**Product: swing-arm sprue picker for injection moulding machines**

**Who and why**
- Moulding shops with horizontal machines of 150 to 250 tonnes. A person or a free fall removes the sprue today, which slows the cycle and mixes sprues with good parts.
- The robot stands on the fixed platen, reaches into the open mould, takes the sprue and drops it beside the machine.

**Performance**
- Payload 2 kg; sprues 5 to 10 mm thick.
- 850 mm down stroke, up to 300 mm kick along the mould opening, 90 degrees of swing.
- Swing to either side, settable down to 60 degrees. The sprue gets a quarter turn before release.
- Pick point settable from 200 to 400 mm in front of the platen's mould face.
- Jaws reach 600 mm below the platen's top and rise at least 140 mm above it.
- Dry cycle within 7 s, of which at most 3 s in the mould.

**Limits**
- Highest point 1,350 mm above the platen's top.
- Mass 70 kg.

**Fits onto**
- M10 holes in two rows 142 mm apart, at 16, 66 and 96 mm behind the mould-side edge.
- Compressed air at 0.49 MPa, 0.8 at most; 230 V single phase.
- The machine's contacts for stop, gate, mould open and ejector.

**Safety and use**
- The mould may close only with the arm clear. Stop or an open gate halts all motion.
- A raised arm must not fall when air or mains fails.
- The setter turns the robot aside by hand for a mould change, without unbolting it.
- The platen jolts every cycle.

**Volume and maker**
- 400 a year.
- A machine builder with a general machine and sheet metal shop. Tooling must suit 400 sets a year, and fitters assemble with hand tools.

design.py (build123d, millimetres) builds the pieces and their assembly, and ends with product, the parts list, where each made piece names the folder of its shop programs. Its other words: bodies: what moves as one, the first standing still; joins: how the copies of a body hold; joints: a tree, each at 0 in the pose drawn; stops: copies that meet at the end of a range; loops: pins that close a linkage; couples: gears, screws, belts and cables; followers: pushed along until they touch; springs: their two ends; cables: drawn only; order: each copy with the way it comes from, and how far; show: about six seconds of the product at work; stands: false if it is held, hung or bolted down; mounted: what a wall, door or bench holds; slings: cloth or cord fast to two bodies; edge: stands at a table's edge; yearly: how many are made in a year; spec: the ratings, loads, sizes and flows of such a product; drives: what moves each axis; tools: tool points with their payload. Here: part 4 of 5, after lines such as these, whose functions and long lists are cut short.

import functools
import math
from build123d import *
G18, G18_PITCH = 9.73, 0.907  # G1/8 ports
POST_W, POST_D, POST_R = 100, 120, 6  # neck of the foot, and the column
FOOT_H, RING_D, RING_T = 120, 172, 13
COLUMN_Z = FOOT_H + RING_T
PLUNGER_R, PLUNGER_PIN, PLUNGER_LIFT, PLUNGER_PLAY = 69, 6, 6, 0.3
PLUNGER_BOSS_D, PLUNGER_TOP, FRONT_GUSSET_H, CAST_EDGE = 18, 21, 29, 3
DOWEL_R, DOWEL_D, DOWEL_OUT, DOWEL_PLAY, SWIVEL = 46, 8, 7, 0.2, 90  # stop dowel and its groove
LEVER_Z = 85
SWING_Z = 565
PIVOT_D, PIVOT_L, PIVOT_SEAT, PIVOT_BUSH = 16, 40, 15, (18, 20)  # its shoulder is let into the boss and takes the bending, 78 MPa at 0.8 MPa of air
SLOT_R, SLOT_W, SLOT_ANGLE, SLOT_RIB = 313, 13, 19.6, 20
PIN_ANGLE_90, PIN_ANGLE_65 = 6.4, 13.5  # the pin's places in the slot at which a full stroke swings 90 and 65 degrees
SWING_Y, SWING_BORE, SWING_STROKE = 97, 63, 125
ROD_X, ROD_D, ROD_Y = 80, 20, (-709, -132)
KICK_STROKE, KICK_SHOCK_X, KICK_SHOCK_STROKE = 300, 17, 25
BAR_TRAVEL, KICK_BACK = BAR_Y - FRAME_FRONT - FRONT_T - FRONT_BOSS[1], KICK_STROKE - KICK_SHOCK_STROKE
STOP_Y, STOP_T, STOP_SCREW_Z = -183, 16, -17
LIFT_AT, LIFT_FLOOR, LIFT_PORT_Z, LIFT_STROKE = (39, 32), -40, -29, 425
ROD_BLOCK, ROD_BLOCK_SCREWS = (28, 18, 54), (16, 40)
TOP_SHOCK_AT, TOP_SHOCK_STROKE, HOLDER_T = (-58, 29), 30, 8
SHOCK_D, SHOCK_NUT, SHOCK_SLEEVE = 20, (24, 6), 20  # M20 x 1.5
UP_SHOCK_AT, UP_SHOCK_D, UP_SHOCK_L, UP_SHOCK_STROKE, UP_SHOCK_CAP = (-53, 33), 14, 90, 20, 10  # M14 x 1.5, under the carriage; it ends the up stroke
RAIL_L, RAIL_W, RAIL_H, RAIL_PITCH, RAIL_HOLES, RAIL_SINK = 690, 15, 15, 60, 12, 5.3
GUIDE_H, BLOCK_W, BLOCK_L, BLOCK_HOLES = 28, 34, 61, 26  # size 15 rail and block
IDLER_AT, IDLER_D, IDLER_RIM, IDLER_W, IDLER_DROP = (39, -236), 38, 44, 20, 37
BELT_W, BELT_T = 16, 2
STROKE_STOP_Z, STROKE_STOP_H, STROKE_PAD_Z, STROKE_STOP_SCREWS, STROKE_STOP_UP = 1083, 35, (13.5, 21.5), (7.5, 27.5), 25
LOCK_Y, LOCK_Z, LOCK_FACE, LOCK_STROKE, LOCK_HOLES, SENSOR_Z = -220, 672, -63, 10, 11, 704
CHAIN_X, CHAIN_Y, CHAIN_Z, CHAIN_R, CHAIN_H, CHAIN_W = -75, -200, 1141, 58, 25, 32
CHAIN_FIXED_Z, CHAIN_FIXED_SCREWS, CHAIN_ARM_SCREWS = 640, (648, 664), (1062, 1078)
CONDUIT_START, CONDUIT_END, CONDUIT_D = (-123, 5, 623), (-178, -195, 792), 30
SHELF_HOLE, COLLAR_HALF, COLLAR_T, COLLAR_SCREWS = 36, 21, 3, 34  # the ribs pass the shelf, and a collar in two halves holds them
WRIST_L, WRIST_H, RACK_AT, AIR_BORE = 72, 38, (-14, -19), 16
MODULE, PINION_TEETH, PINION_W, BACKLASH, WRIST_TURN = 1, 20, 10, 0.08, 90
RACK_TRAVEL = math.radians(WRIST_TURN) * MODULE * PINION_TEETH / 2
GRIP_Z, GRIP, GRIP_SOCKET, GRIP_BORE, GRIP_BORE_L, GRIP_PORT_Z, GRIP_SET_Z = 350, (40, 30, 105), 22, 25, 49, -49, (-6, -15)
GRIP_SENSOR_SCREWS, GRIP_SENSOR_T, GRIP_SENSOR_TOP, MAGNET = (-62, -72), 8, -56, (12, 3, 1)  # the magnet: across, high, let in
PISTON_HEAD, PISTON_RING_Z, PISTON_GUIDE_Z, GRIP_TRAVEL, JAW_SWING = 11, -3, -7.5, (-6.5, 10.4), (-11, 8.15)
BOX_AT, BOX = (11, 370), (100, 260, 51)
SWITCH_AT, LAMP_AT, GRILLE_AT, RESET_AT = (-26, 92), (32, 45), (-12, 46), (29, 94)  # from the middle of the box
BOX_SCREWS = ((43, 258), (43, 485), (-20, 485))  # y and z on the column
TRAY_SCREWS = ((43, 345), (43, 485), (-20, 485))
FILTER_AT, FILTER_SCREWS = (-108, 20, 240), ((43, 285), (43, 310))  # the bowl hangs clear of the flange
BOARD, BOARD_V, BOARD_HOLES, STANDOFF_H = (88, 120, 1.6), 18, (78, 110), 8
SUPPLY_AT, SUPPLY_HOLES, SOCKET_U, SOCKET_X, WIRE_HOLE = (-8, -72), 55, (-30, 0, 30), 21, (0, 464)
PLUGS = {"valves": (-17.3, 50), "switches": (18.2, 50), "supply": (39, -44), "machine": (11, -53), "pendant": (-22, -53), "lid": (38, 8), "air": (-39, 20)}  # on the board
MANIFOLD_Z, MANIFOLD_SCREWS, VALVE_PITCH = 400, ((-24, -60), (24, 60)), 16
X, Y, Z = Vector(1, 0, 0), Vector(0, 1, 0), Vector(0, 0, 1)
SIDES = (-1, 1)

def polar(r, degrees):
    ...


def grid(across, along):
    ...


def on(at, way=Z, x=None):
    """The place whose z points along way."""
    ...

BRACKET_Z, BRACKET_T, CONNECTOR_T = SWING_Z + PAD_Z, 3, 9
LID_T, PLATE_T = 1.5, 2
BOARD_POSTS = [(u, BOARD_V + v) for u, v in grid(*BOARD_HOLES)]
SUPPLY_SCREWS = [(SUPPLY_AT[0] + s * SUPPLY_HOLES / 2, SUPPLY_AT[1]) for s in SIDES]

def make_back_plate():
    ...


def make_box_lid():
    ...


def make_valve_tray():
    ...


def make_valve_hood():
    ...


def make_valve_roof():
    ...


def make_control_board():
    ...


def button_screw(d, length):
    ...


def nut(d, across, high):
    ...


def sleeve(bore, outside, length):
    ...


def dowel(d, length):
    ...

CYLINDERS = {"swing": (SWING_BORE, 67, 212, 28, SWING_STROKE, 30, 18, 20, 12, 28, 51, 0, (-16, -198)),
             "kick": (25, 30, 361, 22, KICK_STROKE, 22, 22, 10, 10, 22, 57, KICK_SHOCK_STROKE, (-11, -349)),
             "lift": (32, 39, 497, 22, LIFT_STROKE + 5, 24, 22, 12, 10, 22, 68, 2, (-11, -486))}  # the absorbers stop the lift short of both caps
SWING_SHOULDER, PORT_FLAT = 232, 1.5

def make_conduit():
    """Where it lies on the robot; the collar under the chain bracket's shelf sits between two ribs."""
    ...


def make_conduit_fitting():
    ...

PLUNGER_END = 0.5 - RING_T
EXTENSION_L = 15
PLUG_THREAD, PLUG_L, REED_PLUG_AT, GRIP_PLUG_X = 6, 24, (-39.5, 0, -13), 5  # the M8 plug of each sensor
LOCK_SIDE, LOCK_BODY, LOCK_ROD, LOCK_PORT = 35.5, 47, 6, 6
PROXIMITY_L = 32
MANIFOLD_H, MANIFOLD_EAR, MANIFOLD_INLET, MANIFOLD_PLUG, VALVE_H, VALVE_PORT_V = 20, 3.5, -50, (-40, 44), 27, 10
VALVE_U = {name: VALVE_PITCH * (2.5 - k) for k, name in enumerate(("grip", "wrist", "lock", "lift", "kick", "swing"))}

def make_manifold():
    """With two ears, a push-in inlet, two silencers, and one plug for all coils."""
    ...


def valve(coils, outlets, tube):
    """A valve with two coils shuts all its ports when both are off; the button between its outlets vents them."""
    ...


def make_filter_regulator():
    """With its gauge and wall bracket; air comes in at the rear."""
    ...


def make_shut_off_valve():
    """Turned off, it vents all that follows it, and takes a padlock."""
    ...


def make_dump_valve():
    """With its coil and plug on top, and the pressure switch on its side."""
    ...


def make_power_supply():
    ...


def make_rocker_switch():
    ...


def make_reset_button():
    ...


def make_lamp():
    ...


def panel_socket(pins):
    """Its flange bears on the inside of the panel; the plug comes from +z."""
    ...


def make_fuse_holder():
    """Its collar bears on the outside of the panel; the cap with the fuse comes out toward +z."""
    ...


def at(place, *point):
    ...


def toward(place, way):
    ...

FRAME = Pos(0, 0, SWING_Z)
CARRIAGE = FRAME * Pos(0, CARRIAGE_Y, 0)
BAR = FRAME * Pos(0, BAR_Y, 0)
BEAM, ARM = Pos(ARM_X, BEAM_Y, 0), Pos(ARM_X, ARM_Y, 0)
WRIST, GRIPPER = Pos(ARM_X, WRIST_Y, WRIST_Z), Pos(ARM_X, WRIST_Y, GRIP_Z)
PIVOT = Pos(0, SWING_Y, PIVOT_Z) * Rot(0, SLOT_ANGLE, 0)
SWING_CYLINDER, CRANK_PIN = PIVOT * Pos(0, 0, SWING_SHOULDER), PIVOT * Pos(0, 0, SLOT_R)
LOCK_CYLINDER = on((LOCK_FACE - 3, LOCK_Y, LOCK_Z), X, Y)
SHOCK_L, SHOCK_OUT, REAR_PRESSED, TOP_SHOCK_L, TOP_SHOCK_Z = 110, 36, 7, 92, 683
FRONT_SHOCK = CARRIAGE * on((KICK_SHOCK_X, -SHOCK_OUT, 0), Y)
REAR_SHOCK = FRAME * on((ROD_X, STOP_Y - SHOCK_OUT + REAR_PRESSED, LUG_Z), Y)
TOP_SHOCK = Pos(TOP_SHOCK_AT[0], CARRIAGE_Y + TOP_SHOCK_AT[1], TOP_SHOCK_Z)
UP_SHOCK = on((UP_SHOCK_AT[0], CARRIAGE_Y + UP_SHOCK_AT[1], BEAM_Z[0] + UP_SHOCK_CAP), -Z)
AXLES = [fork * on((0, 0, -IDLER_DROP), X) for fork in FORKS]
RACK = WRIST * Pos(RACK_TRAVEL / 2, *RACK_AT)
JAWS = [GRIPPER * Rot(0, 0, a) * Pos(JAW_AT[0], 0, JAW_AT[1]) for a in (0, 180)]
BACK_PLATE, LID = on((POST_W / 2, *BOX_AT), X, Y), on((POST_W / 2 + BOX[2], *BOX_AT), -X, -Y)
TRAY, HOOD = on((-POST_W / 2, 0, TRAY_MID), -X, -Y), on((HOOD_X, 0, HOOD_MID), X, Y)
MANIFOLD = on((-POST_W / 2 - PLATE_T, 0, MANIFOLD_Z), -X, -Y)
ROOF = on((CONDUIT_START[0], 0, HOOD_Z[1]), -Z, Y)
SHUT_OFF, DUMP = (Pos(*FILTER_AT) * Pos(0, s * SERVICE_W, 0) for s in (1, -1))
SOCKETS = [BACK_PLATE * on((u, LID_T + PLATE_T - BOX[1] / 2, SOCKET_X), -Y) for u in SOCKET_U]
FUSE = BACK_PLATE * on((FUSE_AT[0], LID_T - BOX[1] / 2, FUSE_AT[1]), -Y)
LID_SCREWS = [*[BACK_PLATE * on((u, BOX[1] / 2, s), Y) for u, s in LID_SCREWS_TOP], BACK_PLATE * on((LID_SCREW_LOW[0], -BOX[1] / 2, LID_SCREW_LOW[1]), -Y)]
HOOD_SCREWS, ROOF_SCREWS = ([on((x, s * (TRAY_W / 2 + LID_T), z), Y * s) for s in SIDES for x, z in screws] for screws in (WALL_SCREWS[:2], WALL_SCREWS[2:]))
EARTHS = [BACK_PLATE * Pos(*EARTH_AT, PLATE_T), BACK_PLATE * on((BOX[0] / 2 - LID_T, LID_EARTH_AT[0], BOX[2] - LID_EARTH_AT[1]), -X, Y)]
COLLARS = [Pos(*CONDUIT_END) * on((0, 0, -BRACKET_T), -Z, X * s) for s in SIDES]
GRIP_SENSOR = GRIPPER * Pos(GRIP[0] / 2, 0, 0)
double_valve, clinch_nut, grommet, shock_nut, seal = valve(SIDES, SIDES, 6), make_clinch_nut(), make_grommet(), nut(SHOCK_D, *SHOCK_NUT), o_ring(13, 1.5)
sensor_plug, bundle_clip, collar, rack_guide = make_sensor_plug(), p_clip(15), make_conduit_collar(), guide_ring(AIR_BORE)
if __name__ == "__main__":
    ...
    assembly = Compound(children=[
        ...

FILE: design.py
        *[GRIP_SENSOR * on((GRIP_SENSOR_T, 0, z), X) * button_screw(3, 12) for z in GRIP_SENSOR_SCREWS],  # Sensor screw
        BACK_PLATE * make_back_plate(),  # Back plate-1
        *[on((POST_W / 2 + PLATE_T, *p), X) * button_screw(5, 10) for p in BOX_SCREWS],  # Column screw
        *[on((-POST_W / 2 - PLATE_T, *p), -X) * button_screw(5, 10) for p in TRAY_SCREWS],  # Column screw
        *[on((-POST_W / 2 - 2.5, *p), -X) * button_screw(5, 10) for p in FILTER_SCREWS],  # Column screw
        *[BACK_PLATE * Pos(*p, 0) * sleeve(3, 4.2, STANDOFF_H) for p in BOARD_POSTS],  # Standoff
        BACK_PLATE * Pos(0, BOARD_V, STANDOFF_H) * make_control_board(),  # Control board-1
        *[BACK_PLATE * Pos(*p, STANDOFF_H + BOARD[2]) * button_screw(3, 6) for p in BOARD_POSTS],  # Board screw
        BACK_PLATE * Pos(*SUPPLY_AT, PLATE_T) * make_power_supply(),  # Power supply-1
        *[BACK_PLATE * on((*p, 0), -Z) * button_screw(3, 4) for p in SUPPLY_SCREWS],  # Supply screw
        *[place * sleeve(4.3, 8, 0.5) for place in EARTHS],  # Toothed washer
        *[place * Pos(0, 0, 0.5) * sleeve(4.3, 9, 0.8) for place in EARTHS],  # Earth terminal
        *[place * Pos(0, 0, -t) * dowel(4, 10) for place, t in zip(EARTHS, (PLATE_T, LID_T))],  # Earth stud
        *[place * Pos(0, 0, 1.3) * nut(4, 7, 3.2) for place in EARTHS],  # Earth nut
        SOCKETS[0] * panel_socket(3),  # Mains inlet-1
        SOCKETS[1] * panel_socket(8),  # Pendant socket-1
        SOCKETS[2] * panel_socket(14),  # Machine socket-1
        *[place * Pos(0, 0, PLATE_T) * nut(20, 23, 2) for place in SOCKETS],  # Socket nut
        FUSE * make_fuse_holder(),  # Fuse holder-1
        FUSE * on((0, 0, -PLATE_T), -Z) * nut(12, 14, 2),  # Fuse holder nut-1
        *[on((s * POST_W / 2, *WIRE_HOLE), X * s) * grommet for s in (1, -1)],  # Grommet
        LID * make_box_lid(),  # Box lid-1
        *[place * button_screw(4, 6) for place in LID_SCREWS],  # Lid screw
        *[place * on((0, 0, -LID_T - PLATE_T), -Z) * clinch_nut for place in LID_SCREWS + HOOD_SCREWS + ROOF_SCREWS],  # Clinch nut
        *[on((-POST_W / 2, y, MANIFOLD_Z + z), X) * clinch_nut for y, z in MANIFOLD_SCREWS],  # Clinch nut
        BACK_PLATE * Pos(*SWITCH_AT, BOX[2]) * make_rocker_switch(),  # Mains switch-1
        BACK_PLATE * Pos(*LAMP_AT, BOX[2]) * make_lamp(),  # Alarm lamp-1
        BACK_PLATE * on((*LAMP_AT, BOX[2] - LID_T), -Z, Y) * nut(16, 19, 4),  # Lamp nut-1
        BACK_PLATE * Pos(*RESET_AT, BOX[2]) * make_reset_button(),  # Reset button-1
        BACK_PLATE * on((*RESET_AT, BOX[2] - LID_T), -Z, Y) * nut(7, 10, 2),  # Reset nut-1
        TRAY * make_valve_tray(),  # Valve tray-1
        MANIFOLD * make_manifold(),  # Manifold-1
        MANIFOLD * Pos(VALVE_U["grip"], 0, MANIFOLD_H) * valve(SIDES, [1], 4),  # Grip valve-1
        MANIFOLD * Pos(VALVE_U["wrist"], 0, MANIFOLD_H) * valve(SIDES, SIDES, 4),  # Wrist valve-1
        MANIFOLD * Pos(VALVE_U["lock"], 0, MANIFOLD_H) * valve([1], [1], 4),  # Lock valve-1
        *[MANIFOLD * Pos(VALVE_U[name], 0, MANIFOLD_H) * double_valve for name in ("lift", "kick")],  # Valve
        MANIFOLD * Pos(VALVE_U["swing"], 0, MANIFOLD_H) * double_valve,  # Swing valve-1
        *[MANIFOLD * Pos(-y, z, MANIFOLD_EAR) * button_screw(4, 8) for y, z in MANIFOLD_SCREWS],  # Manifold screw
        Pos(*FILTER_AT) * make_filter_regulator(),  # Filter regulator-1
        SHUT_OFF * make_shut_off_valve(),  # Shut-off valve-1
        DUMP * make_dump_valve(),  # Dump valve-1
        ROOF * make_valve_roof(),  # Valve roof-1

        HOOD * make_valve_hood(),  # Valve hood-1
        *[place * button_screw(4, 6) for place in HOOD_SCREWS + ROOF_SCREWS],  # Hood screw
        Pos(*CONDUIT_START) * make_conduit_fitting(),  # Conduit fitting-1
        on((*CONDUIT_START[:2], CONDUIT_START[2] - LID_T), -Z, Y) * nut(32, 38, 8),  # Conduit nut-1
        Location() * make_conduit(),  # Conduit-1
        *[place * collar for place in COLLARS],  # Conduit collar
        *[place * Pos(s * COLLAR_SCREWS / 2, COLLAR_SCREWS / 2, COLLAR_T) * button_screw(3, 6) for place in COLLARS for s in SIDES],  # Collar screw
    ])


# ---------------------------------------------------------------- product

def n(name, first=1, last=None):
    """The copies first to last of a piece."""
    return [f"{name}-{k}" for k in range(first, (last or first) + 1)]


def thread(male, d, pitch, start, end):
    return {"male": male, "d": d, "pitch": pitch, "from": list(start), "to": list(end)}


def made(folder, material, finish, **more):
    return {"folder": folder, "material": material, "finish": finish, **more}


def bought(name, material, finish, grams, *threads, **more):
    return {"bought": name, "material": material, "finish": finish, "grams": grams, **({"threads": list(threads)} if threads else {}), **more}


def fine_nut(d, pitch, high, grams, material="mild steel", finish="nickel"):
    return bought(f"hexagon lock nut M{d} x {pitch}", material, finish, grams, thread(False, d, pitch, (0, 0, 0), (0, 0, high)))


def cylinder_pieces(name, title, grams, nose_pitch, rod_pitch, option=""):
    bore, outside, _, _, stroke, nose, nose_l, _, rod, threaded, tip, out, ports = CYLINDERS[name]
    sold = f"round air cylinder {bore} x {stroke}, magnetic piston, end cushions, {round(0.6 * math.pi * bore**2 / 4)} N at 6 bar{option}"
    seat = outside / 2 - PORT_FLAT
    threads = [thread(False, G18, G18_PITCH, (seat, 0, z), (seat - 5.5, 0, z)) for z in ports] + ([thread(True, nose, nose_pitch, (0, 0, 0), (0, 0, nose_l))] if nose_pitch else [])
    return {f"{title} cylinder": bought(sold, "aluminium", "aluminium", grams[0], *threads),
            f"{title} rod": bought(sold, "stainless steel", "chrome", grams[1], thread(True, rod, rod_pitch, (0, 0, out + tip - threaded), (0, 0, out + tip)))}


def bearing_pieces(title, sold, grams):
    return {f"{title} bearing inner": bought(sold, "bearing steel", "ground steel", 0.35 * grams), f"{title} bearing outer": bought(sold, "bearing steel", "blackened steel", 0.65 * grams)}


def put(copies, way=None, travel=None, **more):
    return {"put": copies if isinstance(copies, list) else [copies], **({"from": list(way), "travel": travel} if way is not None else {}), **more}


def group(name, *steps):
    return {"group": name, "steps": list(steps)}


def joint(name, kind, base, moves, place, axis, span=None, **more):
    return {"name": name, "type": kind, "on": base, "moves": moves, "at": list(place.position if isinstance(place, Location) else place), "axis": list(axis), **({"range": list(span)} if span else {}), **more}


WHITE, ANODISED, IRON, ALLOY, SECTION, STEEL, SHEET = "white paint", "#161618 anodised", "cast iron", "aluminium 6061-T6", "aluminium 6063-T6", "steel C45", "steel DC01"
GUIDE = f"profile rail 15, {RAIL_L} long, with two standard blocks, 11.4 kN"
VALVES = "valve terminal, five 5/3 closed-centre solenoid valves with residual pressure release buttons and one 3/2 valve, coils 24 V DC 1 W, on a manifold with one plug, push-in fittings and exhaust throttles"
SERVICE = "air service unit G1/4: lockable shut-off valve, filter regulator 0.05 to 0.85 MPa with gauge and bracket, soft-start and dump valve 24 V DC 1.5 W, pressure switch set to 0.35 MPa"
END_LOCK = ", rod thread M12, with an end lock that latches the rod when it is in and the air is off"
KICK_SHOCK, TOP_SHOCK_NAME, UP_SHOCK_NAME = (f"hydraulic shock absorber M{d} x 1.5, stroke {s}, {joules} J, with return spring and built-in solid end stop"
                                             for d, s, joules in ((SHOCK_D, KICK_SHOCK_STROKE, 40), (SHOCK_D, TOP_SHOCK_STROKE, 50), (UP_SHOCK_D, UP_SHOCK_STROKE, 20)))
PLUNGER, ROD_END, LOCK = f"index plunger M10 x 1 with slotted body, pull ring and spring, hardened pin {PLUNGER_PIN}, travel {PLUNGER_LIFT}", "female rod end M12, right-hand, bore 12, 19 kN", f"compact air cylinder 20 x {LOCK_STROKE}, inside thread M6, spring extended"
# Cap screws are of class 12.9. Screws, fittings of rods and the index plunger go in with medium threadlocker, except the clamps that the setter moves.
SCREWS = {"Ring screw": "ISO10642 M10x25", "Keeper screw": "ISO4762 M6x16", "Cover screw": "ISO10642 M5x16", "Crank screw": "ISO4762 M8x30", "Rod end nut": "ISO4035 M12", "Pin washer": "ISO7089 M12",
          "Pin nut": "ISO7040 M12", "Hub screw": "ISO4762 M8x35", "Hub set screw": "ISO4026 M8x20", "Hub nut": "ISO4032 M8", "Rear rod screw": "ISO4762 M8x40", "Front rod screw": "ISO4762 M8x20",
          "Side screw": "ISO4762 M5x16", "Rear stop screw": "ISO4762 M6x30", "Crossbar screw": "ISO4762 M6x35", "Bush screw": "ISO7380 M5x8", "Rod block screw": "ISO4762 M4x20", "Rod nut": "ISO4035 M10x1.25",
          "Holder screw": "ISO7380 M5x16", "Bracket screw": "ISO4762 M6x16", "Lock screw": "ISO7380 M5x10", "Switch nut": "ISO4035 M8x1", "Rail screw": "ISO4762 M4x16", "Block screw": "ISO4762 M4x8",
          "Top plate screw": "ISO4762 M5x20", "Rod plate screw": "ISO4762 M5x16", "Clamp screw": "ISO4762 M4x14", "Belt arm screw": "ISO4762 M5x16", "Stop screw": "ISO4762 M6x25", "Catch screw": "ISO4762 M4x14",
          "Chain screw": "ISO7380 M4x12", "Chain arm screw": "ISO7380 M4x12", "Wrist plate screw": "ISO4762 M5x16", "Wrist screw": "ISO4762 M6x40", "Wrist cap screw": "ISO4762 M3x20", "O-ring": "ORING 13x1.5",
          "Gripper set screw": "ISO4026 M5x12", "Gripper cap screw": "ISO4762 M3x10", "Cheek screw": "ISO7380 M3x8", "Sensor screw": "ISO7380 M3x12",
          "Column screw": "ISO7380 M5x10", "Standoff": "STANDOFF M3x8", "Board screw": "ISO7380 M3x6", "Supply screw": "ISO7380 M3x4", "Clinch nut": "CLINCH M4", "Earth stud": "STUD M4x10", "Earth nut": "ISO4032 M4", "Lid screw": "ISO7380 M4x6",
          "Manifold screw": "ISO7380 M4x8", "Hood screw": "ISO7380 M4x6", "Side dowel": "ISO2338 6x16", "Joint nut": "ISO10511 M10x1.25", "Lock pin": "ISO4762 M6x10",
          "Tension screw": "ISO4762 M5x25", "Tension lock screw": "ISO4026 M5x16", "Plate dowel": "ISO2338 4x12", "Fork dowel": "ISO2338 4x20", "Clip screw": "ISO7380 M4x8", "Loop clip screw": "ISO7380 M4x14",
          "Collar screw": "ISO7380 M3x6", "Piston O-ring": "ORING 22x1.5", "Piston magnet": "MAGNET 12x3"}
BLACK_SCREWS = ("Ring screw", "Crank screw", "Hub set screw", "Side screw", "Rail screw", "Top plate screw", "Tension screw", "Tension lock screw")

pieces = {
    "Foot": made("foot", IRON, WHITE), "Rating plate": made("rating_plate", "aluminium 5052-H32", ANODISED), "Swivel ring": made("swivel_ring", IRON, "blackened steel"),
    "Keeper plate": made("keeper_plate", "mild steel S235", "zinc steel"), "Column": made("column", IRON, WHITE), "Bearing cover": made("bearing_cover", ALLOY, WHITE),
    "Swing shaft": made("swing_shaft", STEEL, "blackened steel"), "Crank": made("crank", "ductile iron", WHITE), "Pin collar": made("pin_collar", STEEL, "blackened steel"),
    "Rear hub": made("rear_hub", "ductile iron", WHITE), "Guide rod": made("guide_rod", "hardened shaft steel", "chrome"), "Front plate": made("front_plate", ALLOY, WHITE),
    "Side member": made("side_member", SECTION, WHITE), "Rear stop": made("rear_stop", STEEL, "#8c8c8e paint"), "Crossbar": made("crossbar", STEEL, "#8b8b84 paint"),
    "Carriage": made("carriage", "aluminium A356", WHITE), "Bush spacer": made("bush_spacer", ALLOY, "aluminium"), "Rod block": made("rod_block", ALLOY, WHITE, threads=[thread(False, 10, 1.25, (0, -ROD_BLOCK[1], 0), (0, 0, 0))]),
    "Absorber holder": made("absorber_holder", STEEL, WHITE), "Chain bracket": made("chain_bracket", "structural steel S355", WHITE), "Lock bracket": made("lock_bracket", SHEET, WHITE),
    "First beam": made("first_beam", SECTION, WHITE), "Top plate": made("top_plate", ALLOY, ANODISED), "Rod plate": made("rod_plate", ALLOY, ANODISED),
    "Idler fork": made("idler_fork", ALLOY, "aluminium"), "Idler": made("idler", ALLOY, "aluminium"), "Belt clamp": made("belt_clamp", ALLOY, "aluminium"), "Belt arm": made("belt_arm", ALLOY, "aluminium"),
    "Stroke stop": made("stroke_stop", STEEL, "nickel"), "Stop jaw": made("stop_jaw", "alloy steel 42CrMo4", "nickel"), "Second beam": made("second_beam", SECTION, "aluminium"),
    "Lock catch": made("lock_catch", STEEL, "blackened steel"), "Wrist plate": made("wrist_plate", ALLOY, ANODISED), "Wrist housing": made("wrist_housing", ALLOY, ANODISED),
    "Wrist pinion": made("wrist_pinion", "alloy steel 42CrMo4", "blackened steel"), "Rack piston": made("rack_piston", "stainless steel 303", "stainless steel"), "Wrist cap": made("wrist_cap", ALLOY, "aluminium"),
    "Gripper body": made("gripper_body", ALLOY, ANODISED), "Gripper piston": made("gripper_piston", "alloy steel 42CrMo4", "blackened steel"),
    "Piston spring": made("piston_spring", "spring steel", "steel"), "Gripper cap": made("gripper_cap", "brass C360", "brass"), "Gripper cheek": made("gripper_cheek", "stainless steel 304", "stainless steel"),
    "Jaw": made("jaw", "alloy steel 42CrMo4", "nickel"), "Roller": made("roller", "alloy steel 42CrMo4", "blackened steel"), "Jaw spring": made("jaw_spring", "spring steel", "steel"),
    "Back plate": made("back_plate", "galvanised steel DX51D", "zinc steel"), "Control board": made("control_board", "FR4", "green plastic"), "Box lid": made("box_lid", SHEET, WHITE),
    "Valve tray": made("valve_tray", SHEET, WHITE), "Valve hood": made("valve_hood", SHEET, WHITE), "Valve roof": made("valve_roof", SHEET, WHITE), "Conduit collar": made("conduit_collar", "acetal (POM)", "black plastic"),
    **{name: {"bought": sold, **({"finish": "blackened steel" if name in BLACK_SCREWS else "zinc steel"} if sold.startswith("ISO") else {})} for name, sold in SCREWS.items()},
    **cylinder_pieces("swing", "Swing", (1350, 600), None, 1.75, END_LOCK), **cylinder_pieces("kick", "Kick", (340, 270), 1.5, 1.25), **cylinder_pieces("lift", "Lift", (640, 520), 1.5, 1.25),
    **bearing_pieces("Shaft", "ball bearing 6008-2RS C3, 40 x 68 x 15", 195), **bearing_pieces("Idler", "BEARING 608", 12), **bearing_pieces("Wrist", "BEARING 6901", 11),
    "Clamping lever": bought("adjustable clamping lever M16 x 50, lever 108 mm, zinc", "mild steel", "black paint", 330, thread(True, 16, 2, (0, 0, 0), (0, 0, 50))),
    "Plunger body": bought(PLUNGER, "mild steel", "zinc steel", 10, thread(True, 10, 1, (0, 0, PLUNGER_END), (0, 0, PLUNGER_TOP))), "Plunger pin": bought(PLUNGER, "stainless steel", "stainless steel", 18),
    **{name: bought(f"hardened dowel pin {d} m6 x {length}, steel, ISO 8734", "bearing steel", "ground steel", grams) for name, d, length, grams in (("Stop dowel", 8, 20, 7.9), ("Jaw pin", 4, 35, 3.4), ("Roller pin", 3, 18, 1))},
    "Kick nose nut": fine_nut(22, 1.5, 6, 12, finish="zinc steel"), "Lift nose nut": fine_nut(24, 1.5, 8, 20, finish="zinc steel"),
    "Key": bought("parallel key DIN 6885 A 10 x 8 x 22", STEEL, "steel", 12),
    "Pivot screw": bought(f"shoulder screw {PIVOT_D} x {PIVOT_L}, M12, ISO 7379, 12.9", "alloy steel 12.9", "blackened steel", 110, thread(True, 12, 1.75, (0, 0, 0), (0, 0, -18))),
    "Pivot bush": bought("wrapped plain bush 16 x 18 x 20, steel with a PTFE lining, runs dry", "mild steel", "zinc steel", 8),
    "Crank pin": bought("hexagon bolt M12 x 80, ISO 4014, 10.9", "alloy steel 10.9", "blackened steel", 87, thread(True, 12, 1.75, (0, 0, -50), (0, 0, -80))),
    "Idler axle": bought("shoulder screw 8 x 25, M6, short thread, 12.9", "alloy steel 12.9", "zinc steel", 17, thread(True, 6, 1, (0, 0, 0), (0, 0, -6))),
    "Reed switch": bought("reed switch 24 V with band clip for a 63 bore cylinder and M8 connector", "PA6", "black plastic", 14, thread(True, 8, 1, REED_PLUG_AT, Vector(*REED_PLUG_AT) - Z * PLUG_THREAD)),
    "Sensor plug": bought("keyed cable socket M8 x 1, three poles, moulded on its lead", "PA6", "black plastic", 4, thread(False, 8, 1, (0, 0, 0), (0, 0, PLUG_THREAD))),
    "Rod end": bought(ROD_END, "zinc steel", "zinc steel", 81, thread(False, 12, 1.75, (0, 0, -50), (0, 0, -28))), "Rod end ball": bought(ROD_END, "bearing steel", "chrome", 26),
    "Speed controller": bought("elbow speed controller G1/8, 6 mm tube", "brass", "#d8d2b4 plastic", 22, thread(True, G18, G18_PITCH, (0, 0, 0), (0, 0, -5))),
    "Elbow": bought("push-in elbow G1/8, 6 mm tube, 10 bar", "brass", "white plastic", 10, thread(True, G18, G18_PITCH, (0, 0, 0), (0, 0, -4))),
    "Small elbow": bought("push-in elbow M5, 4 mm tube, 10 bar", "brass", "black plastic", 5, thread(True, 5, 0.8, (0, 0, 0), (0, 0, -4))),
    "Port extension": bought("extension nipple G1/8, 15 long", "brass", "nickel", 14, thread(True, G18, G18_PITCH, (0, 0, 0), (0, 0, -5)), thread(False, G18, G18_PITCH, (0, 0, EXTENSION_L), (0, 0, EXTENSION_L - 6))),
    "Kick absorber": bought(KICK_SHOCK, "mild steel", "blackened steel", 180, thread(True, SHOCK_D, 1.5, (0, 0, 10 - SHOCK_L), (0, 0, 0))), "Kick absorber plunger": bought(KICK_SHOCK, "mild steel", "blackened steel", 18),
    "Lift absorber": bought(TOP_SHOCK_NAME, "mild steel", "blackened steel", 150, thread(True, SHOCK_D, 1.5, (0, 0, 10 - TOP_SHOCK_L), (0, 0, 0))),
    "Lift absorber plunger": bought(TOP_SHOCK_NAME, "mild steel", "blackened steel", 20),
    "Up absorber": bought(UP_SHOCK_NAME, "mild steel", "blackened steel", 75, thread(True, UP_SHOCK_D, 1.5, (0, 0, 10 - UP_SHOCK_L), (0, 0, 0))),
    "Up absorber plunger": bought(UP_SHOCK_NAME, "mild steel", "blackened steel", 12), "Up absorber nut": fine_nut(UP_SHOCK_D, 1.5, 6, 7),
    "Absorber sleeve": bought("spacer sleeve 20.3 x 23 x 20", "mild steel", "blackened steel", 14), "Absorber nut": fine_nut(SHOCK_D, 1.5, SHOCK_NUT[1], 8),
    "Ball bush": bought("linear ball bush 20 x 32 x 42, standard, 882 N", "bearing steel", "ground steel", 87),
    "Floating joint": bought("floating joint M10 x 1.25", "mild steel", "zinc steel", 95, thread(True, 10, 1.25, (0, 0, 0), (0, 0, -25)), thread(False, 10, 1.25, (0, 0, 34), (0, 0, 18))),
    "Lock cylinder": bought(LOCK, "aluminium", "#e8e8e8 paint", 130, *[thread(False, 5, 0.8, (*p, 0), (*p, -10)) for p in grid(2 * LOCK_HOLES, 2 * LOCK_HOLES)],
                            thread(False, 5, 0.8, (LOCK_SIDE / 2, 0, -LOCK_PORT), (LOCK_SIDE / 2 - 4.5, 0, -LOCK_PORT))),
    "Lock rod": bought(LOCK, "stainless steel", "stainless steel", 24, thread(False, 6, 1, (0, 0, LOCK_ROD), (0, 0, LOCK_ROD - 12))),
    "Arm-up switch": bought("inductive proximity switch M8 x 1, range 2 mm, 24 V, PNP, with M8 connector", "brass", "nickel", 15, thread(True, 8, 1, (0, 0, 0), (0, 0, -PROXIMITY_L))),
    "Rail": bought(GUIDE, "bearing steel", "#6b5d48 paint", 1000),
    "Rail block": bought(GUIDE, "bearing steel", "blackened steel", 180, *[thread(False, 4, 0.7, (x, -GUIDE_H, z), (x, 5.5 - GUIDE_H, z)) for x, z in grid(BLOCK_HOLES, BLOCK_HOLES)]),
    "Idler spacer": bought("spacer sleeve 8.1 x 12 x 3.5", "mild steel", "zinc steel", 2),
    "Belt": bought("flat belt, polyurethane with steel cords, 16 x 2, sold by the metre, its ends drawn taut in a clamp", "rubber", "#d9d6cc plastic", 90, flexible=True),
    "Cable chain": bought("cable chain 25 x 32, radius 58, with end connectors", "PA6", "#2b2b2d plastic", 330,
                          *[thread(False, 4, 0.7, (-CHAIN_R - CHAIN_H / 2, 0, z - CHAIN_Z), (CONNECTOR_T - CHAIN_R - CHAIN_H / 2, 0, z - CHAIN_Z)) for z in CHAIN_FIXED_SCREWS], flexible=True),
    "Conduit": bought("corrugated conduit hose 34.5, polyamide", "PA6", "black plastic", 100, flexible=True),
    "Conduit fitting": bought("conduit fitting M32 x 1.5 with clip", "PA6", "black plastic", 25, thread(True, 32, 1.5, (0, 0, 0), (0, 0, -11))), "Conduit nut": fine_nut(32, 1.5, 8, 4, "PA6", "black plastic"),
    "Bundle clip": bought("nylon P-clip 15", "PA6", "white plastic", 1, flexible=True), "Loop clip": bought("nylon P-clip 12", "PA6", "white plastic", 0.9, flexible=True),
    "Clip spacer": bought("spacer sleeve 4.3 x 10 x 6", "aluminium", "aluminium", 1),
    **{name: bought(f"split piston guide ring for a {bore} bore, 1.5 x 3.4, filled PTFE", "PTFE", "black plastic", grams, flexible=True) for name, bore, grams in (("Rack guide ring", AIR_BORE, 0.5), ("Piston guide ring", GRIP_BORE, 0.6))},
    "Wedge pin": bought("slotted spring pin 3 x 35, ISO 8752", "spring steel", "blackened steel", 1.3),
    "Grip sensor": bought("magnetic position switch with a taught window, 24 V, PNP, with M8 connector", "PBT-GF30", "black plastic", 12,
                          thread(True, 8, 1, (GRIP_PLUG_X, 0, GRIP_SENSOR_TOP), (GRIP_PLUG_X, 0, GRIP_SENSOR_TOP + PLUG_THREAD))),
    "Power supply": bought("enclosed power supply 24 V 25 W, 1.1 A, 78 x 51 x 28", "aluminium", "aluminium", 170, *[thread(False, 3, 0.5, (s * SUPPLY_HOLES / 2, 0, 0), (s * SUPPLY_HOLES / 2, 0, 3)) for s in SIDES]),
    "Earth terminal": bought("ring terminal M4", "copper", "tin", 0.35),
    "Mains inlet": bought("keyed round mains inlet M20 x 1, two poles and leading earth, 250 V, 10 A", "PA6", "black plastic", 8, thread(True, 20, 1, (0, 0, 0), (0, 0, 13))),
    **{name: bought(f"keyed round panel socket of series GX20, {pins} poles, 5 A", "zinc", "nickel", 20, thread(True, 20, 1, (0, 0, 0), (0, 0, 13))) for name, pins in (("Pendant socket", 8), ("Machine socket", 14))},
    "Socket nut": fine_nut(20, 1, 2, 2.4, "brass"), "Fuse holder nut": fine_nut(12, 1, 2, 1, "brass"),
    "Fuse holder": bought("panel fuse holder M12 x 1, 250 V, with a slow fuse 5 x 20, 2 A", "PA6", "black plastic", 6, thread(True, 12, 1, (0, 0, 0), (0, 0, -10))),
    "Tube bush": bought("flanged nylon cable bush, 13 bore, 15 hole, 10 long", "PA6", "black plastic", 0.6), "Toothed washer": bought("toothed lock washer 4.3 x 8, DIN 6797", "spring steel", "zinc steel", 0.14),
    "Grommet": bought("rubber grommet, 20 hole, 15 bore", "rubber", "black rubber", 2),
    "Mains switch": bought("snap-in mains rocker switch, 2-pole, 250 V, 16 A, for a cut-out of 28.5 x 22", "PA6", "black plastic", 14),
    "Alarm lamp": bought("panel indicator lamp 16 mm, LED, 24 V DC, amber", "PC", "#b4500f plastic", 15, thread(True, 16, 1, (0, 0, 0), (0, 0, -22))), "Lamp nut": fine_nut(16, 1, 4, 3),
    "Reset button": bought("miniature panel push button M7 x 0.75, momentary, 30 V, 1 A", "PA6", "black plastic", 2, thread(True, 7, 0.75, (0, 0, 0), (0, 0, -8))), "Reset nut": fine_nut(7, 0.75, 2, 0.7, "brass"),
    **{name: bought(VALVES, "aluminium", "aluminium", grams) for name, grams in (("Manifold", 320), ("Grip valve", 180), ("Wrist valve", 190), ("Lock valve", 120), ("Valve", 195), ("Swing valve", 195))},
    **{name: bought(SERVICE, "aluminium", "dark grey paint", grams) for name, grams in (("Shut-off valve", 160), ("Filter regulator", 320), ("Dump valve", 280))},
}

VALVE_TERMINAL = ["Manifold-1", "Grip valve-1", "Wrist valve-1", "Lock valve-1", *n("Valve", 1, 2), "Swing valve-1"]
SERVICE_UNIT = ["Filter regulator-1", "Shut-off valve-1", "Dump valve-1"]
INLETS = ["Mains inlet-1", "Pendant socket-1", "Machine socket-1"]
bodies = {
    "foot": ["Foot-1", "Rating plate-1"],
    "lever": ["Clamping lever-1"],
    "column": ["Swivel ring-1", "Stop dowel-1", *n("Ring screw", 1, 4), "Keeper plate-1", *n("Keeper screw", 1, 3), "Column-1", "Plunger body-1", *n("Shaft bearing outer", 1, 2), *n("Bearing cover", 1, 2),
               *n("Cover screw", 1, 8), "Pivot screw-1", "Back plate-1", *n("Column screw", 1, 8), *n("Standoff", 1, 4), "Control board-1", *n("Board screw", 1, 4), "Power supply-1", *n("Supply screw", 1, 2),
               *n("Earth stud", 1, 2), *n("Earth nut", 1, 2), *n("Toothed washer", 1, 2), *n("Earth terminal", 1, 2), *INLETS, *n("Socket nut", 1, 3), "Fuse holder-1", "Fuse holder nut-1",
               *n("Grommet", 1, 2), "Box lid-1", *n("Lid screw", 1, 3), "Mains switch-1", "Alarm lamp-1", "Lamp nut-1", "Reset button-1", "Reset nut-1",
               "Valve tray-1", *VALVE_TERMINAL, *n("Manifold screw", 1, 2), *SERVICE_UNIT, "Valve roof-1", "Valve hood-1", *n("Hood screw", 1, 8), *n("Clinch nut", 1, 13), "Conduit fitting-1", "Conduit nut-1"],
    "plunger": ["Plunger pin-1"],
    "frame": [*n("Shaft bearing inner", 1, 2), "Swing shaft-1", *n("Key", 1, 2), "Crank-1", "Crank screw-1", "Rear hub-1", *n("Hub screw", 1, 2), "Hub set screw-1", "Hub nut-1", *n("Guide rod", 1, 2),
              *n("Rear rod screw", 1, 2), "Front plate-1", *n("Front rod screw", 1, 2), *n("Side member", 1, 2), *n("Side screw", 1, 8), *n("Side dowel", 1, 4)],
    "rear stop": ["Rear stop-1", "Rear stop screw-1"],
    "crank pin": ["Rod end ball-1", "Pin collar-1", "Crank pin-1", "Pin washer-1", "Pin nut-1"],
    "swing barrel": ["Swing cylinder-1", "Pivot bush-1", *n("Reed switch", 1, 2), *n("Sensor plug", 1, 2), *n("Speed controller", 1, 2)],
    "swing rod": ["Swing rod-1", "Rod end nut-1", "Rod end-1"],
    "crossbar": ["Crossbar-1", *n("Crossbar screw", 1, 2), "Kick cylinder-1", "Kick nose nut-1", *n("Elbow", 1, 2), "Kick absorber-1", "Absorber sleeve-1", *n("Absorber nut", 1, 2),
                 "Clip spacer-1", "Loop clip-1", "Loop clip screw-1"],
    "front plunger": ["Kick absorber plunger-1"],
    "carriage": ["Carriage-1", *n("Ball bush", 1, 4), *n("Bush spacer", 1, 2), *n("Bush screw", 1, 8), "Rod block-1", *n("Rod block screw", 1, 4), "Kick rod-1", "Rod nut-1", "Kick absorber-2", "Absorber sleeve-2",
                 *n("Absorber nut", 3, 6), "Lift absorber-1", "Absorber holder-1", *n("Holder screw", 1, 2), "Lift cylinder-1", "Lift nose nut-1", "Port extension-1", *n("Speed controller", 3, 4), "Chain bracket-1", "Lock bracket-1",
                 *n("Bracket screw", 1, 2), "Lock cylinder-1", *n("Lock screw", 1, 2), "Small elbow-4", "Arm-up switch-1", "Switch nut-1", *n("Rail block", 1, 2), *n("Block screw", 1, 8), "Belt clamp-1",
                 *n("Clamp screw", 1, 6), "Cable chain-1", *n("Chain screw", 1, 2), "Conduit-1", *n("Conduit collar", 1, 2), *n("Collar screw", 1, 4), "Up absorber-1", "Up absorber nut-1", "Sensor plug-3",
                 *n("Bundle clip", 1, 3), *n("Clip screw", 1, 3)],
    "rear plunger": ["Kick absorber plunger-2"],
    "top plunger": ["Lift absorber plunger-1"],
    "up plunger": ["Up absorber plunger-1"],
    "lock pin": ["Lock rod-1", "Lock pin-1"],
    "first stage": ["First beam-1", "Rail-1", *n("Rail screw", 1, 12), *n("Rail block", 3, 4), *n("Block screw", 9, 16), "Top plate-1", *n("Top plate screw", 1, 4), "Rod plate-1", *n("Rod plate screw", 1, 8), "Lift rod-1",
                    "Floating joint-1", "Rod nut-2", "Joint nut-1", *n("Idler fork", 1, 2), *n("Idler bearing inner", 1, 4), *n("Idler spacer", 1, 4), *n("Idler axle", 1, 2), "Belt-1",
                    *n("Tension screw", 1, 4), "Tension lock screw-1", *n("Plate dowel", 1, 4), *n("Fork dowel", 1, 4)],
    "stroke stop": ["Stroke stop-1", "Stop jaw-1", *n("Stop screw", 1, 2)],
    "top idler": ["Idler-1", *n("Idler bearing outer", 1, 2)],
    "bottom idler": ["Idler-2", *n("Idler bearing outer", 3, 4)],
    "second stage": ["Second beam-1", "Rail-2", *n("Rail screw", 13, 24), "Belt arm-1", *n("Belt arm screw", 1, 2), "Belt clamp-2", *n("Clamp screw", 7, 12), "Lock catch-1", *n("Catch screw", 1, 2),
                     *n("Chain arm screw", 1, 2), "Wrist plate-1", "Tube bush-1", *n("Wrist plate screw", 1, 4), "Wrist housing-1", *n("Wrist screw", 1, 2), *n("Wrist bearing outer", 1, 2), *n("Wrist cap", 1, 2),
                     *n("Wrist cap screw", 1, 4), *n("Plate dowel", 5, 8), *n("Small elbow", 1, 2)],
    "rack": ["Rack piston-1", *n("O-ring", 1, 2), *n("Rack guide ring", 1, 2)],
    "gripper": ["Wrist pinion-1", *n("Wrist bearing inner", 1, 2), "Gripper body-1", *n("Gripper set screw", 1, 2), "Piston spring-1", "Gripper cap-1", *n("Gripper cap screw", 1, 2), *n("Gripper cheek", 1, 2),
                *n("Cheek screw", 1, 8), *n("Jaw pin", 1, 2), "Small elbow-3", "Grip sensor-1", *n("Sensor screw", 1, 2), "Sensor plug-4"],
    "wedge": ["Gripper piston-1", "Piston O-ring-1", "Piston guide ring-1", "Piston magnet-1", "Wedge pin-1"],
    "right jaw": ["Jaw-1", "Roller-1", "Roller pin-1", "Jaw spring-1"],
    "left jaw": ["Jaw-2", "Roller-2", "Roller pin-2"],
}

STOP_DOWN = STROKE_STOP_UP - LIFT_STROKE
joints = [
    joint("swivel lock", "screw", "foot", "lever", (0, POST_D / 2, LEVER_Z), Y, (0, 60), pitch=2),
    joint("swivel", "hinge", "foot", "column", (0, 0, FOOT_H), Z, (0, SWIVEL), after={"swivel lock": 60, "index": PLUNGER_LIFT}, holds_by=["Clamping lever-1", "Swivel ring-1"]),
    joint("index", "slide", "column", "plunger", (0, -PLUNGER_R, COLUMN_Z), Z, (0, PLUNGER_LIFT), holds_by="hand"),
    joint("swing", "hinge", "column", "frame", FRAME, -Y, (0, 90), after={"swing setting": SLOT_ANGLE - PIN_ANGLE_90}),
    joint("swing setting", "hinge", "frame", "crank pin", PIVOT, -Y, (0, 2 * SLOT_ANGLE), holds_by=["Pin collar-1", "Crank-1"]),
    joint("swing pivot", "hinge", "column", "swing barrel", PIVOT, Y),
    joint("swing stroke", "slide", "swing barrel", "swing rod", SWING_CYLINDER, toward(PIVOT, Z), (0, SWING_STROKE)),
    joint("reach", "slide", "frame", "crossbar", BAR, -Y, (0, BAR_TRAVEL), holds_by=["Crossbar-1", "Guide rod-1"]),
    joint("rear setting", "slide", "frame", "rear stop", FRAME * Pos(ROD_X, STOP_Y, 0), -Y, (0, BAR_TRAVEL), after={"reach": BAR_TRAVEL}, holds_by=["Rear stop-1", "Guide rod-2"]),
    joint("kick", "slide", "crossbar", "carriage", CARRIAGE, -Y, (-KICK_BACK, KICK_SHOCK_STROKE), after={"reach": KICK_BACK}),
    joint("front absorber", "slide", "crossbar", "front plunger", FRONT_SHOCK, -Y, (0, KICK_SHOCK_STROKE)),
    joint("rear absorber", "slide", "carriage", "rear plunger", REAR_SHOCK, -Y, (-REAR_PRESSED, KICK_SHOCK_STROKE - REAR_PRESSED)),
    joint("lift absorber", "slide", "carriage", "top plunger", TOP_SHOCK, -Z, (0, TOP_SHOCK_STROKE)),
    joint("up absorber", "slide", "carriage", "up plunger", UP_SHOCK, -Z, (0, UP_SHOCK_STROKE)),
    joint("drop lock", "slide", "carriage", "lock pin", LOCK_CYLINDER, X, (0, LOCK_STROKE)),
    joint("lift", "slide", "carriage", "first stage", BEAM * Pos(0, 0, SWING_Z), -Z, (0, LIFT_STROKE), after={"stroke setting": STROKE_STOP_UP}),
    joint("stroke setting", "slide", "first stage", "stroke stop", BEAM * Pos(0, 0, STROKE_STOP_Z), Z, (STOP_DOWN, STROKE_STOP_UP), holds_by=["Stop jaw-1", "Rail-1"]),
    joint("top idler", "hinge", "first stage", "top idler", AXLES[0], X),
    joint("bottom idler", "hinge", "first stage", "bottom idler", AXLES[1], X),
    joint("telescope", "slide", "first stage", "second stage", ARM * Pos(0, 0, SWING_Z), -Z, (0, LIFT_STROKE)),
    joint("wrist", "hinge", "second stage", "gripper", WRIST, -Z, (0, WRIST_TURN)),
    joint("wrist rack", "slide", "second stage", "rack", RACK, -X, (0, RACK_TRAVEL)),
    joint("grip", "slide", "gripper", "wedge", GRIPPER, -Z, GRIP_TRAVEL),
    joint("right jaw", "hinge", "gripper", "right jaw", JAWS[0], Y, JAW_SWING),
    joint("left jaw", "hinge", "gripper", "left jaw", JAWS[1], -Y, JAW_SWING),
]

joins = [
    ["Rating plate-1", "Foot-1", "glue"], ["Stop dowel-1", "Swivel ring-1", "press"], ["Crank-1", "Swing shaft-1", "clamp"], ["Rear hub-1", "Swing shaft-1", "clamp"],
    *[[c, "Swing shaft-1", "press"] for c in n("Shaft bearing inner", 1, 2)], *[[c, "Column-1", "glue"] for c in n("Shaft bearing outer", 1, 2)],
    ["Pivot bush-1", "Swing cylinder-1", "press"], *[[c, "Swing cylinder-1", "clamp"] for c in n("Reed switch", 1, 2)],
    *[[f"Idler bearing outer-{k}", f"Idler-{(k + 1) // 2}", "press"] for k in range(1, 5)], *[[c, "Wrist pinion-1", "press"] for c in n("Wrist bearing inner", 1, 2)],
    *[[c, "Wrist housing-1", "press"] for c in n("Wrist bearing outer", 1, 2)],
    *[[f"Roller pin-{k}", f"Jaw-{k}", "press"] for k in (1, 2)], *[[p, c, "press"] for p in n("Jaw pin", 1, 2) for c in n("Gripper cheek", 1, 2)],
    *[[c, "Back plate-1", "press"] for c in n("Standoff", 1, 4)], ["Mains switch-1", "Box lid-1", "snap"], ["Earth stud-1", "Back plate-1", "press"], ["Earth stud-2", "Box lid-1", "press"],
    *[[c, "Back plate-1", "press"] for c in n("Clinch nut", 1, 3)], *[[c, "Valve tray-1", "press"] for c in n("Clinch nut", 4, 13)], *[[c, "Rear hub-1", "press"] for c in n("Side dowel", 1, 4)],
    *[[c, part, "press"] for part, first, last in (("First beam-1", 1, 4), ("Second beam-1", 5, 6), ("Wrist housing-1", 7, 8)) for c in n("Plate dowel", first, last)],
    *[[f"Fork dowel-{k}", f"Idler fork-{(k + 1) // 2}", "press"] for k in range(1, 5)], ["Wedge pin-1", "Gripper piston-1", "press"], ["Piston magnet-1", "Gripper piston-1", "glue"],
]


def idler_steps(k):
    return [group(f"pulley {k}", put(f"Idler-{k}"), *[put([f"Idler bearing outer-{b}", f"Idler bearing inner-{b}"], X, 30) for b in (2 * k - 1, 2 * k)], put(f"Idler spacer-{2 * k - 1}", -X, 20), put(f"Idler spacer-{2 * k}", X, 20)),
            group(f"idler {k}", put(f"Idler fork-{k}"), put(n("Fork dowel", 2 * k - 1, 2 * k), Z if k == 1 else -Z, 15), put(f"@pulley {k}", Y, 60), put(f"Idler axle-{k}", -X, 45))]


order = [
    put("Foot-1"), put("Rating plate-1", X, 50),
    group("swivel", put("Swivel ring-1"), put("Stop dowel-1", -Z, 80)),
    group("column", put("Column-1"), put("@swivel", -Z, 40), put(n("Ring screw", 1, 4), -Z, 90), put(["Plunger body-1", "Plunger pin-1"], Z, 45)),
    put("@column", Z, 70), put("Keeper plate-1", -Z, 70), put(n("Keeper screw", 1, 3), -Z, 80), put("Clamping lever-1", Y, 60),
    put("Bearing cover-1", -Y, 30), put(n("Cover screw", 1, 4), -Y, 30),
    group("shaft", put("Swing shaft-1"), put(["Shaft bearing outer-1", "Shaft bearing inner-1"], -Y, 110), put(["Shaft bearing outer-2", "Shaft bearing inner-2"], Y, 125)),
    put("@shaft", Y, 240), put("Bearing cover-2", Y, 110), put(n("Cover screw", 5, 8), Y, 110), put(n("Key", 1, 2), X, 30),
    group("swing cylinder", put(["Swing cylinder-1", "Swing rod-1"]), put("Pivot bush-1", Y, 30), put("Reed switch-2", toward(PIVOT, Z), 240), put("Reed switch-1", toward(PIVOT, Z), 120), put(n("Speed controller", 1, 2), toward(PIVOT, X), 20),
          put("Rod end nut-1", toward(PIVOT, Z), 35), put(["Rod end-1", "Rod end ball-1"], toward(PIVOT, Z), 30)),
    put("@swing cylinder", Y, 90), put("Pivot screw-1", Y, 60), put("Crank-1", Y, 40), put("Crank screw-1", X, 45),
    put("Pin collar-1", X, 50), put("Crank pin-1", -Y, 95), put("Pin washer-1", Y, 25), put("Pin nut-1", Y, 25),
    put("Rear hub-1", -Y, 70), put(n("Hub screw", 1, 2), X, 130), put("Hub set screw-1", Z, 25), put("Hub nut-1", Z, 20), put(n("Side dowel", 1, 2), X, 25), put(n("Side dowel", 3, 4), -X, 25),
    put(n("Guide rod", 1, 2), -Y, 25), put(n("Rear rod screw", 1, 2), Y, 55), put("Rear stop-1", -Y, 560), put("Rear stop screw-1", -X, 45),
    group("rack", put("Rack piston-1"), put("Rack guide ring-1", -X, 15), put("Rack guide ring-2", X, 15), put("O-ring-1", -X, 15), put("O-ring-2", X, 15)),
    group("left cap", put("Wrist cap-1"), put("Small elbow-1", Y, 15)),
    group("right cap", put("Wrist cap-2"), put("Small elbow-2", Y, 15)),
    group("wrist", put("Wrist housing-1"), put(n("Plate dowel", 7, 8), Z, 15), put(["Wrist bearing outer-2", "Wrist bearing inner-2"], Z, 45), put("@right cap", X, 35), put(n("Wrist cap screw", 3, 4), X, 30),
          put("@rack", -X, 80), put("Wrist pinion-1", Z, 70), put(["Wrist bearing outer-1", "Wrist bearing inner-1"], Z, 15), put("@left cap", -X, 35), put(n("Wrist cap screw", 1, 2), -X, 30)),
    group("second stage", put("Second beam-1"), put(n("Plate dowel", 5, 6), -Z, 15), put("Rail-2", -Y, 20), put(n("Rail screw", 13, 24), -Y, 30), put("Rail block-4", -Z, 240), put("Rail block-3", -Z, 120),
          put("Belt arm-1", X, 20), put(n("Belt arm screw", 1, 2), X, 80), put("Lock catch-1", -X, 15), put(n("Catch screw", 1, 2), -X, 20)),
    *idler_steps(1), *idler_steps(2), group("wrist plate", put("Wrist plate-1"), put("Tube bush-1", Z, 20)),
    group("arm", put("First beam-1"), put(n("Plate dowel", 1, 2), -Z, 15), put(n("Plate dowel", 3, 4), Z, 15), put("Rail-1", -Y, 20), put(n("Rail screw", 1, 12), -Y, 30),
          put("@second stage", Y, 50), put(n("Block screw", 9, 16), -Y, 30), put("Rail block-2", -Z, 215), put("Rail block-1", -Z, 125),
          put("Stroke stop-1", -X, 50), put("Stop jaw-1", X, 40), put(n("Stop screw", 1, 2), -X, 70),
          put("Top plate-1", Z, 20), put(n("Top plate screw", 1, 4), Z, 30), put("@idler 1", path=[[0, 0, -8], [50, 0, 0]]), put(n("Tension screw", 1, 4), Z, 35),
          put("Rod plate-1", -Z, 50), put("@idler 2", path=[[0, 0, 12], [60, 0, 0]]), put(n("Rod plate screw", 1, 8), -Z, 50),
          put("Belt-1", in_place="wound"), put("Belt clamp-2", Y, 30), put(n("Clamp screw", 7, 12), Y, 30),
          put("@wrist plate", -Z, 20), put(n("Wrist plate screw", 1, 4), -Z, 25), put("@wrist", -Z, 30), put(n("Wrist screw", 1, 2), -Z, 70)),
    group("lift cylinder", put(["Lift cylinder-1", "Lift rod-1"]), put("Speed controller-4", -Y, 15)),
    group("carriage", put("Carriage-1"), put(n("Bush spacer", 1, 2), -Y, 80), put(n("Ball bush", 1, 2), -Y, 50), put(n("Ball bush", 3, 4), Y, 50), put(n("Bush screw", 1, 4), -Y, 15), put(n("Bush screw", 5, 8), Y, 15),
          put(["Kick absorber-2", "Kick absorber plunger-2"], Y, 130), put("Absorber nut-4", Y, 50), put("Absorber sleeve-2", -Y, 90), put("Absorber nut-3", -Y, 70),
          put(["Up absorber-1", "Up absorber plunger-1"], -Z, 55), put("Up absorber nut-1", -Z, 70),
          put("Chain bracket-1", Z, 30), put("Lock bracket-1", Z, 30), put(n("Bracket screw", 1, 2), Z, 120), put(["Lock cylinder-1", "Lock rod-1"], path=[[-8, 0, 0], [0, -70, 0]]), put(n("Lock screw", 1, 2), X, 25),
          put("Lock pin-1", X, 25), put("Small elbow-4", Y, 20), put("@lift cylinder", Z, 190), put("Lift nose nut-1", -Z, 70), put("Rod nut-2", -Z, 25), put("Floating joint-1", -Z, 25),
          put("@arm", path=[[0, 0, -28], [0, 140, 0]]), put("Joint nut-1", -Z, 25), put("Arm-up switch-1", path=[[-25, 0, 0], [0, -70, 0]]), put("Switch nut-1", path=[[-25, 0, 0], [0, -70, 0]]),
          put(n("Block screw", 1, 8), -Y, 40), put("Belt clamp-1", path=[[0, 3, 0], [0, 0, 160], [60, 0, 0]]), put(n("Clamp screw", 1, 6), Y, 80), put("Tension lock screw-1", Z, 25),
          put("Rod block-1", -Y, 25), put(n("Rod block screw", 1, 4), -Y, 30), put("Port extension-1", -Y, 30), put("Speed controller-3", -Y, 15),
          group("absorber", put("Absorber holder-1"), put(["Lift absorber-1", "Lift absorber plunger-1"], Z, 65), put("Absorber nut-5", -Z, 50), put("Absorber nut-6", Z, 95)),
          put("@absorber", path=[[0, 0, 55], [0, -70, 0]]), put(n("Holder screw", 1, 2), -Y, 25),
          put("Cable chain-1", Y, 50), put(n("Chain screw", 1, 2), -X, 15), put(n("Chain arm screw", 1, 2), -X, 20), put("Sensor plug-3", -X, 10),
          put("Bundle clip-1", -X, 25), put("Clip screw-1", -X, 15), put(n("Bundle clip", 2, 3), -Z, 25), put(n("Clip screw", 2, 3), -Z, 15)),
    put("@carriage", -Y, 600),
    group("crossbar", put("Crossbar-1"), put(["Kick cylinder-1", "Kick rod-1"], -Y, 90), put("Kick nose nut-1", Y, 75), put("Rod nut-1", Y, 25), put(["Kick absorber-1", "Kick absorber plunger-1"], -Y, 80), put("Absorber nut-2", Y, 60),
          put("Absorber sleeve-1", -Y, 85), put("Absorber nut-1", -Y, 65), put("Elbow-1", -Z, 15), put("Clip spacer-1", -Z, 15), put("Loop clip-1", -Z, 20), put("Loop clip screw-1", -Z, 25)),
    put("@crossbar", -Y, 420), put(n("Crossbar screw", 1, 2), Z, 45), put("Front plate-1", -Y, 60), put(n("Front rod screw", 1, 2), -Y, 35), put("Elbow-2", -Z, 30),
    put("Side member-1", X, 30), put("Side member-2", -X, 30), put(n("Side screw", 1, 4), X, 40), put(n("Side screw", 5, 8), -X, 40),
    group("piston", put("Gripper piston-1"), put("Piston magnet-1", Z, 10), put("Piston guide ring-1", Z, 15), put("Piston O-ring-1", Z, 10)),
    *[group(f"jaw {k}", put(f"Jaw-{k}"), put(f"Roller-{k}", Z, 15), put(f"Roller pin-{k}", -Y, 25)) for k in (1, 2)],
    group("gripper", put("Gripper body-1"), put("@piston", -Z, 50), put("Piston spring-1", -Z, 65), put("Gripper cap-1", -Z, 35), put(n("Gripper cap screw", 1, 2), -Z, 35), put("Gripper cheek-2", Y, 15),
          put(n("Cheek screw", 5, 8), Y, 15), put(n("Jaw pin", 1, 2), Y, 40), put("@jaw 1", -Y, 35), put("Jaw spring-1", -X, 30), put("@jaw 2", -Y, 35), put("Gripper cheek-1", -Y, 15), put(n("Cheek screw", 1, 4), -Y, 15),
          put("Wedge pin-1", -Y, 40), put("Small elbow-3", -X, 15), put("Grip sensor-1", X, 15), put(n("Sensor screw", 1, 2), X, 20)),
    put("@gripper", -Z, 30), put(n("Gripper set screw", 1, 2), X, 25), put("Sensor plug-4", Z, 10), put(n("Sensor plug", 1, 2), toward(PIVOT, -Z), 10),
    group("tray", put("Valve tray-1"), put([*n("Clinch nut", 4, 5), *n("Clinch nut", 8, 9)], path=[[0, 5, 0], [-60, 0, 0]]), put([*n("Clinch nut", 6, 7), *n("Clinch nut", 10, 11)], path=[[0, -5, 0], [-60, 0, 0]]),
          put(n("Clinch nut", 12, 13), X, 10), put("Grommet-2", -X, 15)),
    put("@tray", -X, 45), put(n("Column screw", 4, 6), -X, 110),
    put(VALVE_TERMINAL, -X, 110), put(n("Manifold screw", 1, 2), -X, 110), put(SERVICE_UNIT, -X, 50), put(n("Column screw", 7, 8), -X, 100),
    group("electrics", put("Back plate-1"), put([*n("Standoff", 1, 4), "Earth stud-1"], -X, 15), put(n("Clinch nut", 1, 2), path=[[0, 0, -5], [45, 0, 0]]), put("Clinch nut-3", path=[[0, 0, 5], [20, 0, 0]]),
          put("Grommet-1", X, 15), put(INLETS, Z, 20), put(n("Socket nut", 1, 3), -Z, 20), put("Fuse holder-1", -Z, 40), put("Fuse holder nut-1", Z, 30), put("Power supply-1", X, 55),
          put(n("Supply screw", 1, 2), -X, 10), put("Toothed washer-1", X, 60), put("Earth terminal-1", X, 60), put("Earth nut-1", X, 60), put("Control board-1", X, 55), put(n("Board screw", 1, 4), X, 55)),
    put("@electrics", X, 30), put(n("Column screw", 1, 3), X, 60),
    group("lid", put("Box lid-1"), put("Earth stud-2", Y, 15), *[put(copy, path=[[0, -12, 0], [-40, 0, 0]]) for copy in ("Toothed washer-2", "Earth terminal-2", "Earth nut-2")],
          put(["Mains switch-1", "Alarm lamp-1", "Reset button-1"], X, 30), put(["Lamp nut-1", "Reset nut-1"], -X, 55)),
    put("@lid", X, 60), put(n("Lid screw", 1, 2), Z, 15), put("Lid screw-3", -Z, 20),
    group("roof", put("Valve roof-1"), put("Conduit fitting-1", Z, 20), put("Conduit nut-1", -Z, 30)),

    put("@roof", Z, 60), put(n("Hood screw", 5, 6), -Y, 15), put(n("Hood screw", 7, 8), Y, 15), put("Conduit-1", Z, 70), put("Conduit collar-1", Y, 30), put("Conduit collar-2", -Y, 30), put(n("Collar screw", 1, 4), -Z, 15),
    put("Valve hood-1", -X, 60), put(n("Hood screw", 1, 2), -Y, 15), put(n("Hood screw", 3, 4), Y, 15),
]

CORD_R = (IDLER_D + BELT_T) / 2
DOWN, UP, OUT = {"lift": LIFT_STROKE, "top idler": -math.degrees(LIFT_STROKE / CORD_R)}, {"lift": 0, "top idler": 0}, {"swing": 65, "wrist rack": RACK_TRAVEL}

SET_REACH = 200
BACK = {"kick": REAR_PRESSED - KICK_SHOCK_STROKE - SET_REACH}

# The stops are set; then down, forward, grip, back, up, turn, out, down, let go, up, in, and the arm is latched.
cycle = [({"reach": SET_REACH, **BACK, "stroke setting": STROKE_STOP_UP, "grip": GRIP_TRAVEL[0]}, 0.6), (DOWN, 0.7), ({"kick": KICK_SHOCK_STROKE}, 0.4), ({"grip": 4}, 0.2), (BACK, 0.4), (UP, 0.7),
         ({"wrist rack": RACK_TRAVEL}, 0.31), (OUT, 0.7), ({**OUT, **DOWN}, 0.7), ({**OUT, "grip": GRIP_TRAVEL[0]}, 0.2), ({**OUT, **UP}, 0.7), ({"wrist rack": 0}, 0.7), ({"drop lock": LOCK_STROKE}, 0.2)]


def cable(d, finish, *legs):
    """Each leg is a body and the corners that lie on it; a corner's fourth number is its radius, and 0 makes it a point that is only passed."""
    corners = [(body, Vector(*c[:3]), c[3] if len(c) > 3 else 3.1 * d) for body, *points in legs for c in points]
    ways = [(b[1] - a[1]).normalized() for a, b in zip(corners, corners[1:])]
    through = [(*corners[0][:2], ways[0])]
    for (body, p, r), a, b in zip(corners[1:], ways, ways[1:]):
        back = r * math.tan(math.radians(a.get_angle(b)) / 2)
        through += [step for step in ((body, p - a * back, a), (body, p + b * back, b)) if (step[1] - through[-1][1]).length > 0.5] if r else [(body, p, (a + b).normalized())]
    return {"d": d, "finish": finish, "through": [[body, list(p), list(way)] for body, p, way in [*through, (*corners[-1][:2], ways[-1])]]}


def plug(name, along=0):
    """A wire's end in a plug of the board, and the corner where it has left it."""
    x, y, z = at(BACK_PLATE, PLUGS[name][0] + along, BOARD_V + PLUGS[name][1], STANDOFF_H + BOARD[2] + 3)
    return (x, y, z), (x, y, z + 9, 0) if name in ("valves", "switches") else (x + 28, y, z)


def across_column(leaving, angle, r=5.5):
    """From a plug of the board through both grommets, at its place in their bore."""
    y, z, _ = Vector(*WIRE_HOLE) + Vector(*polar(r, angle))
    return [*leaving, (leaving[-1][0], y, z), (POST_W / 2 - 4, y, z, 0), (-POST_W / 2 - 5, y, z, 0)]
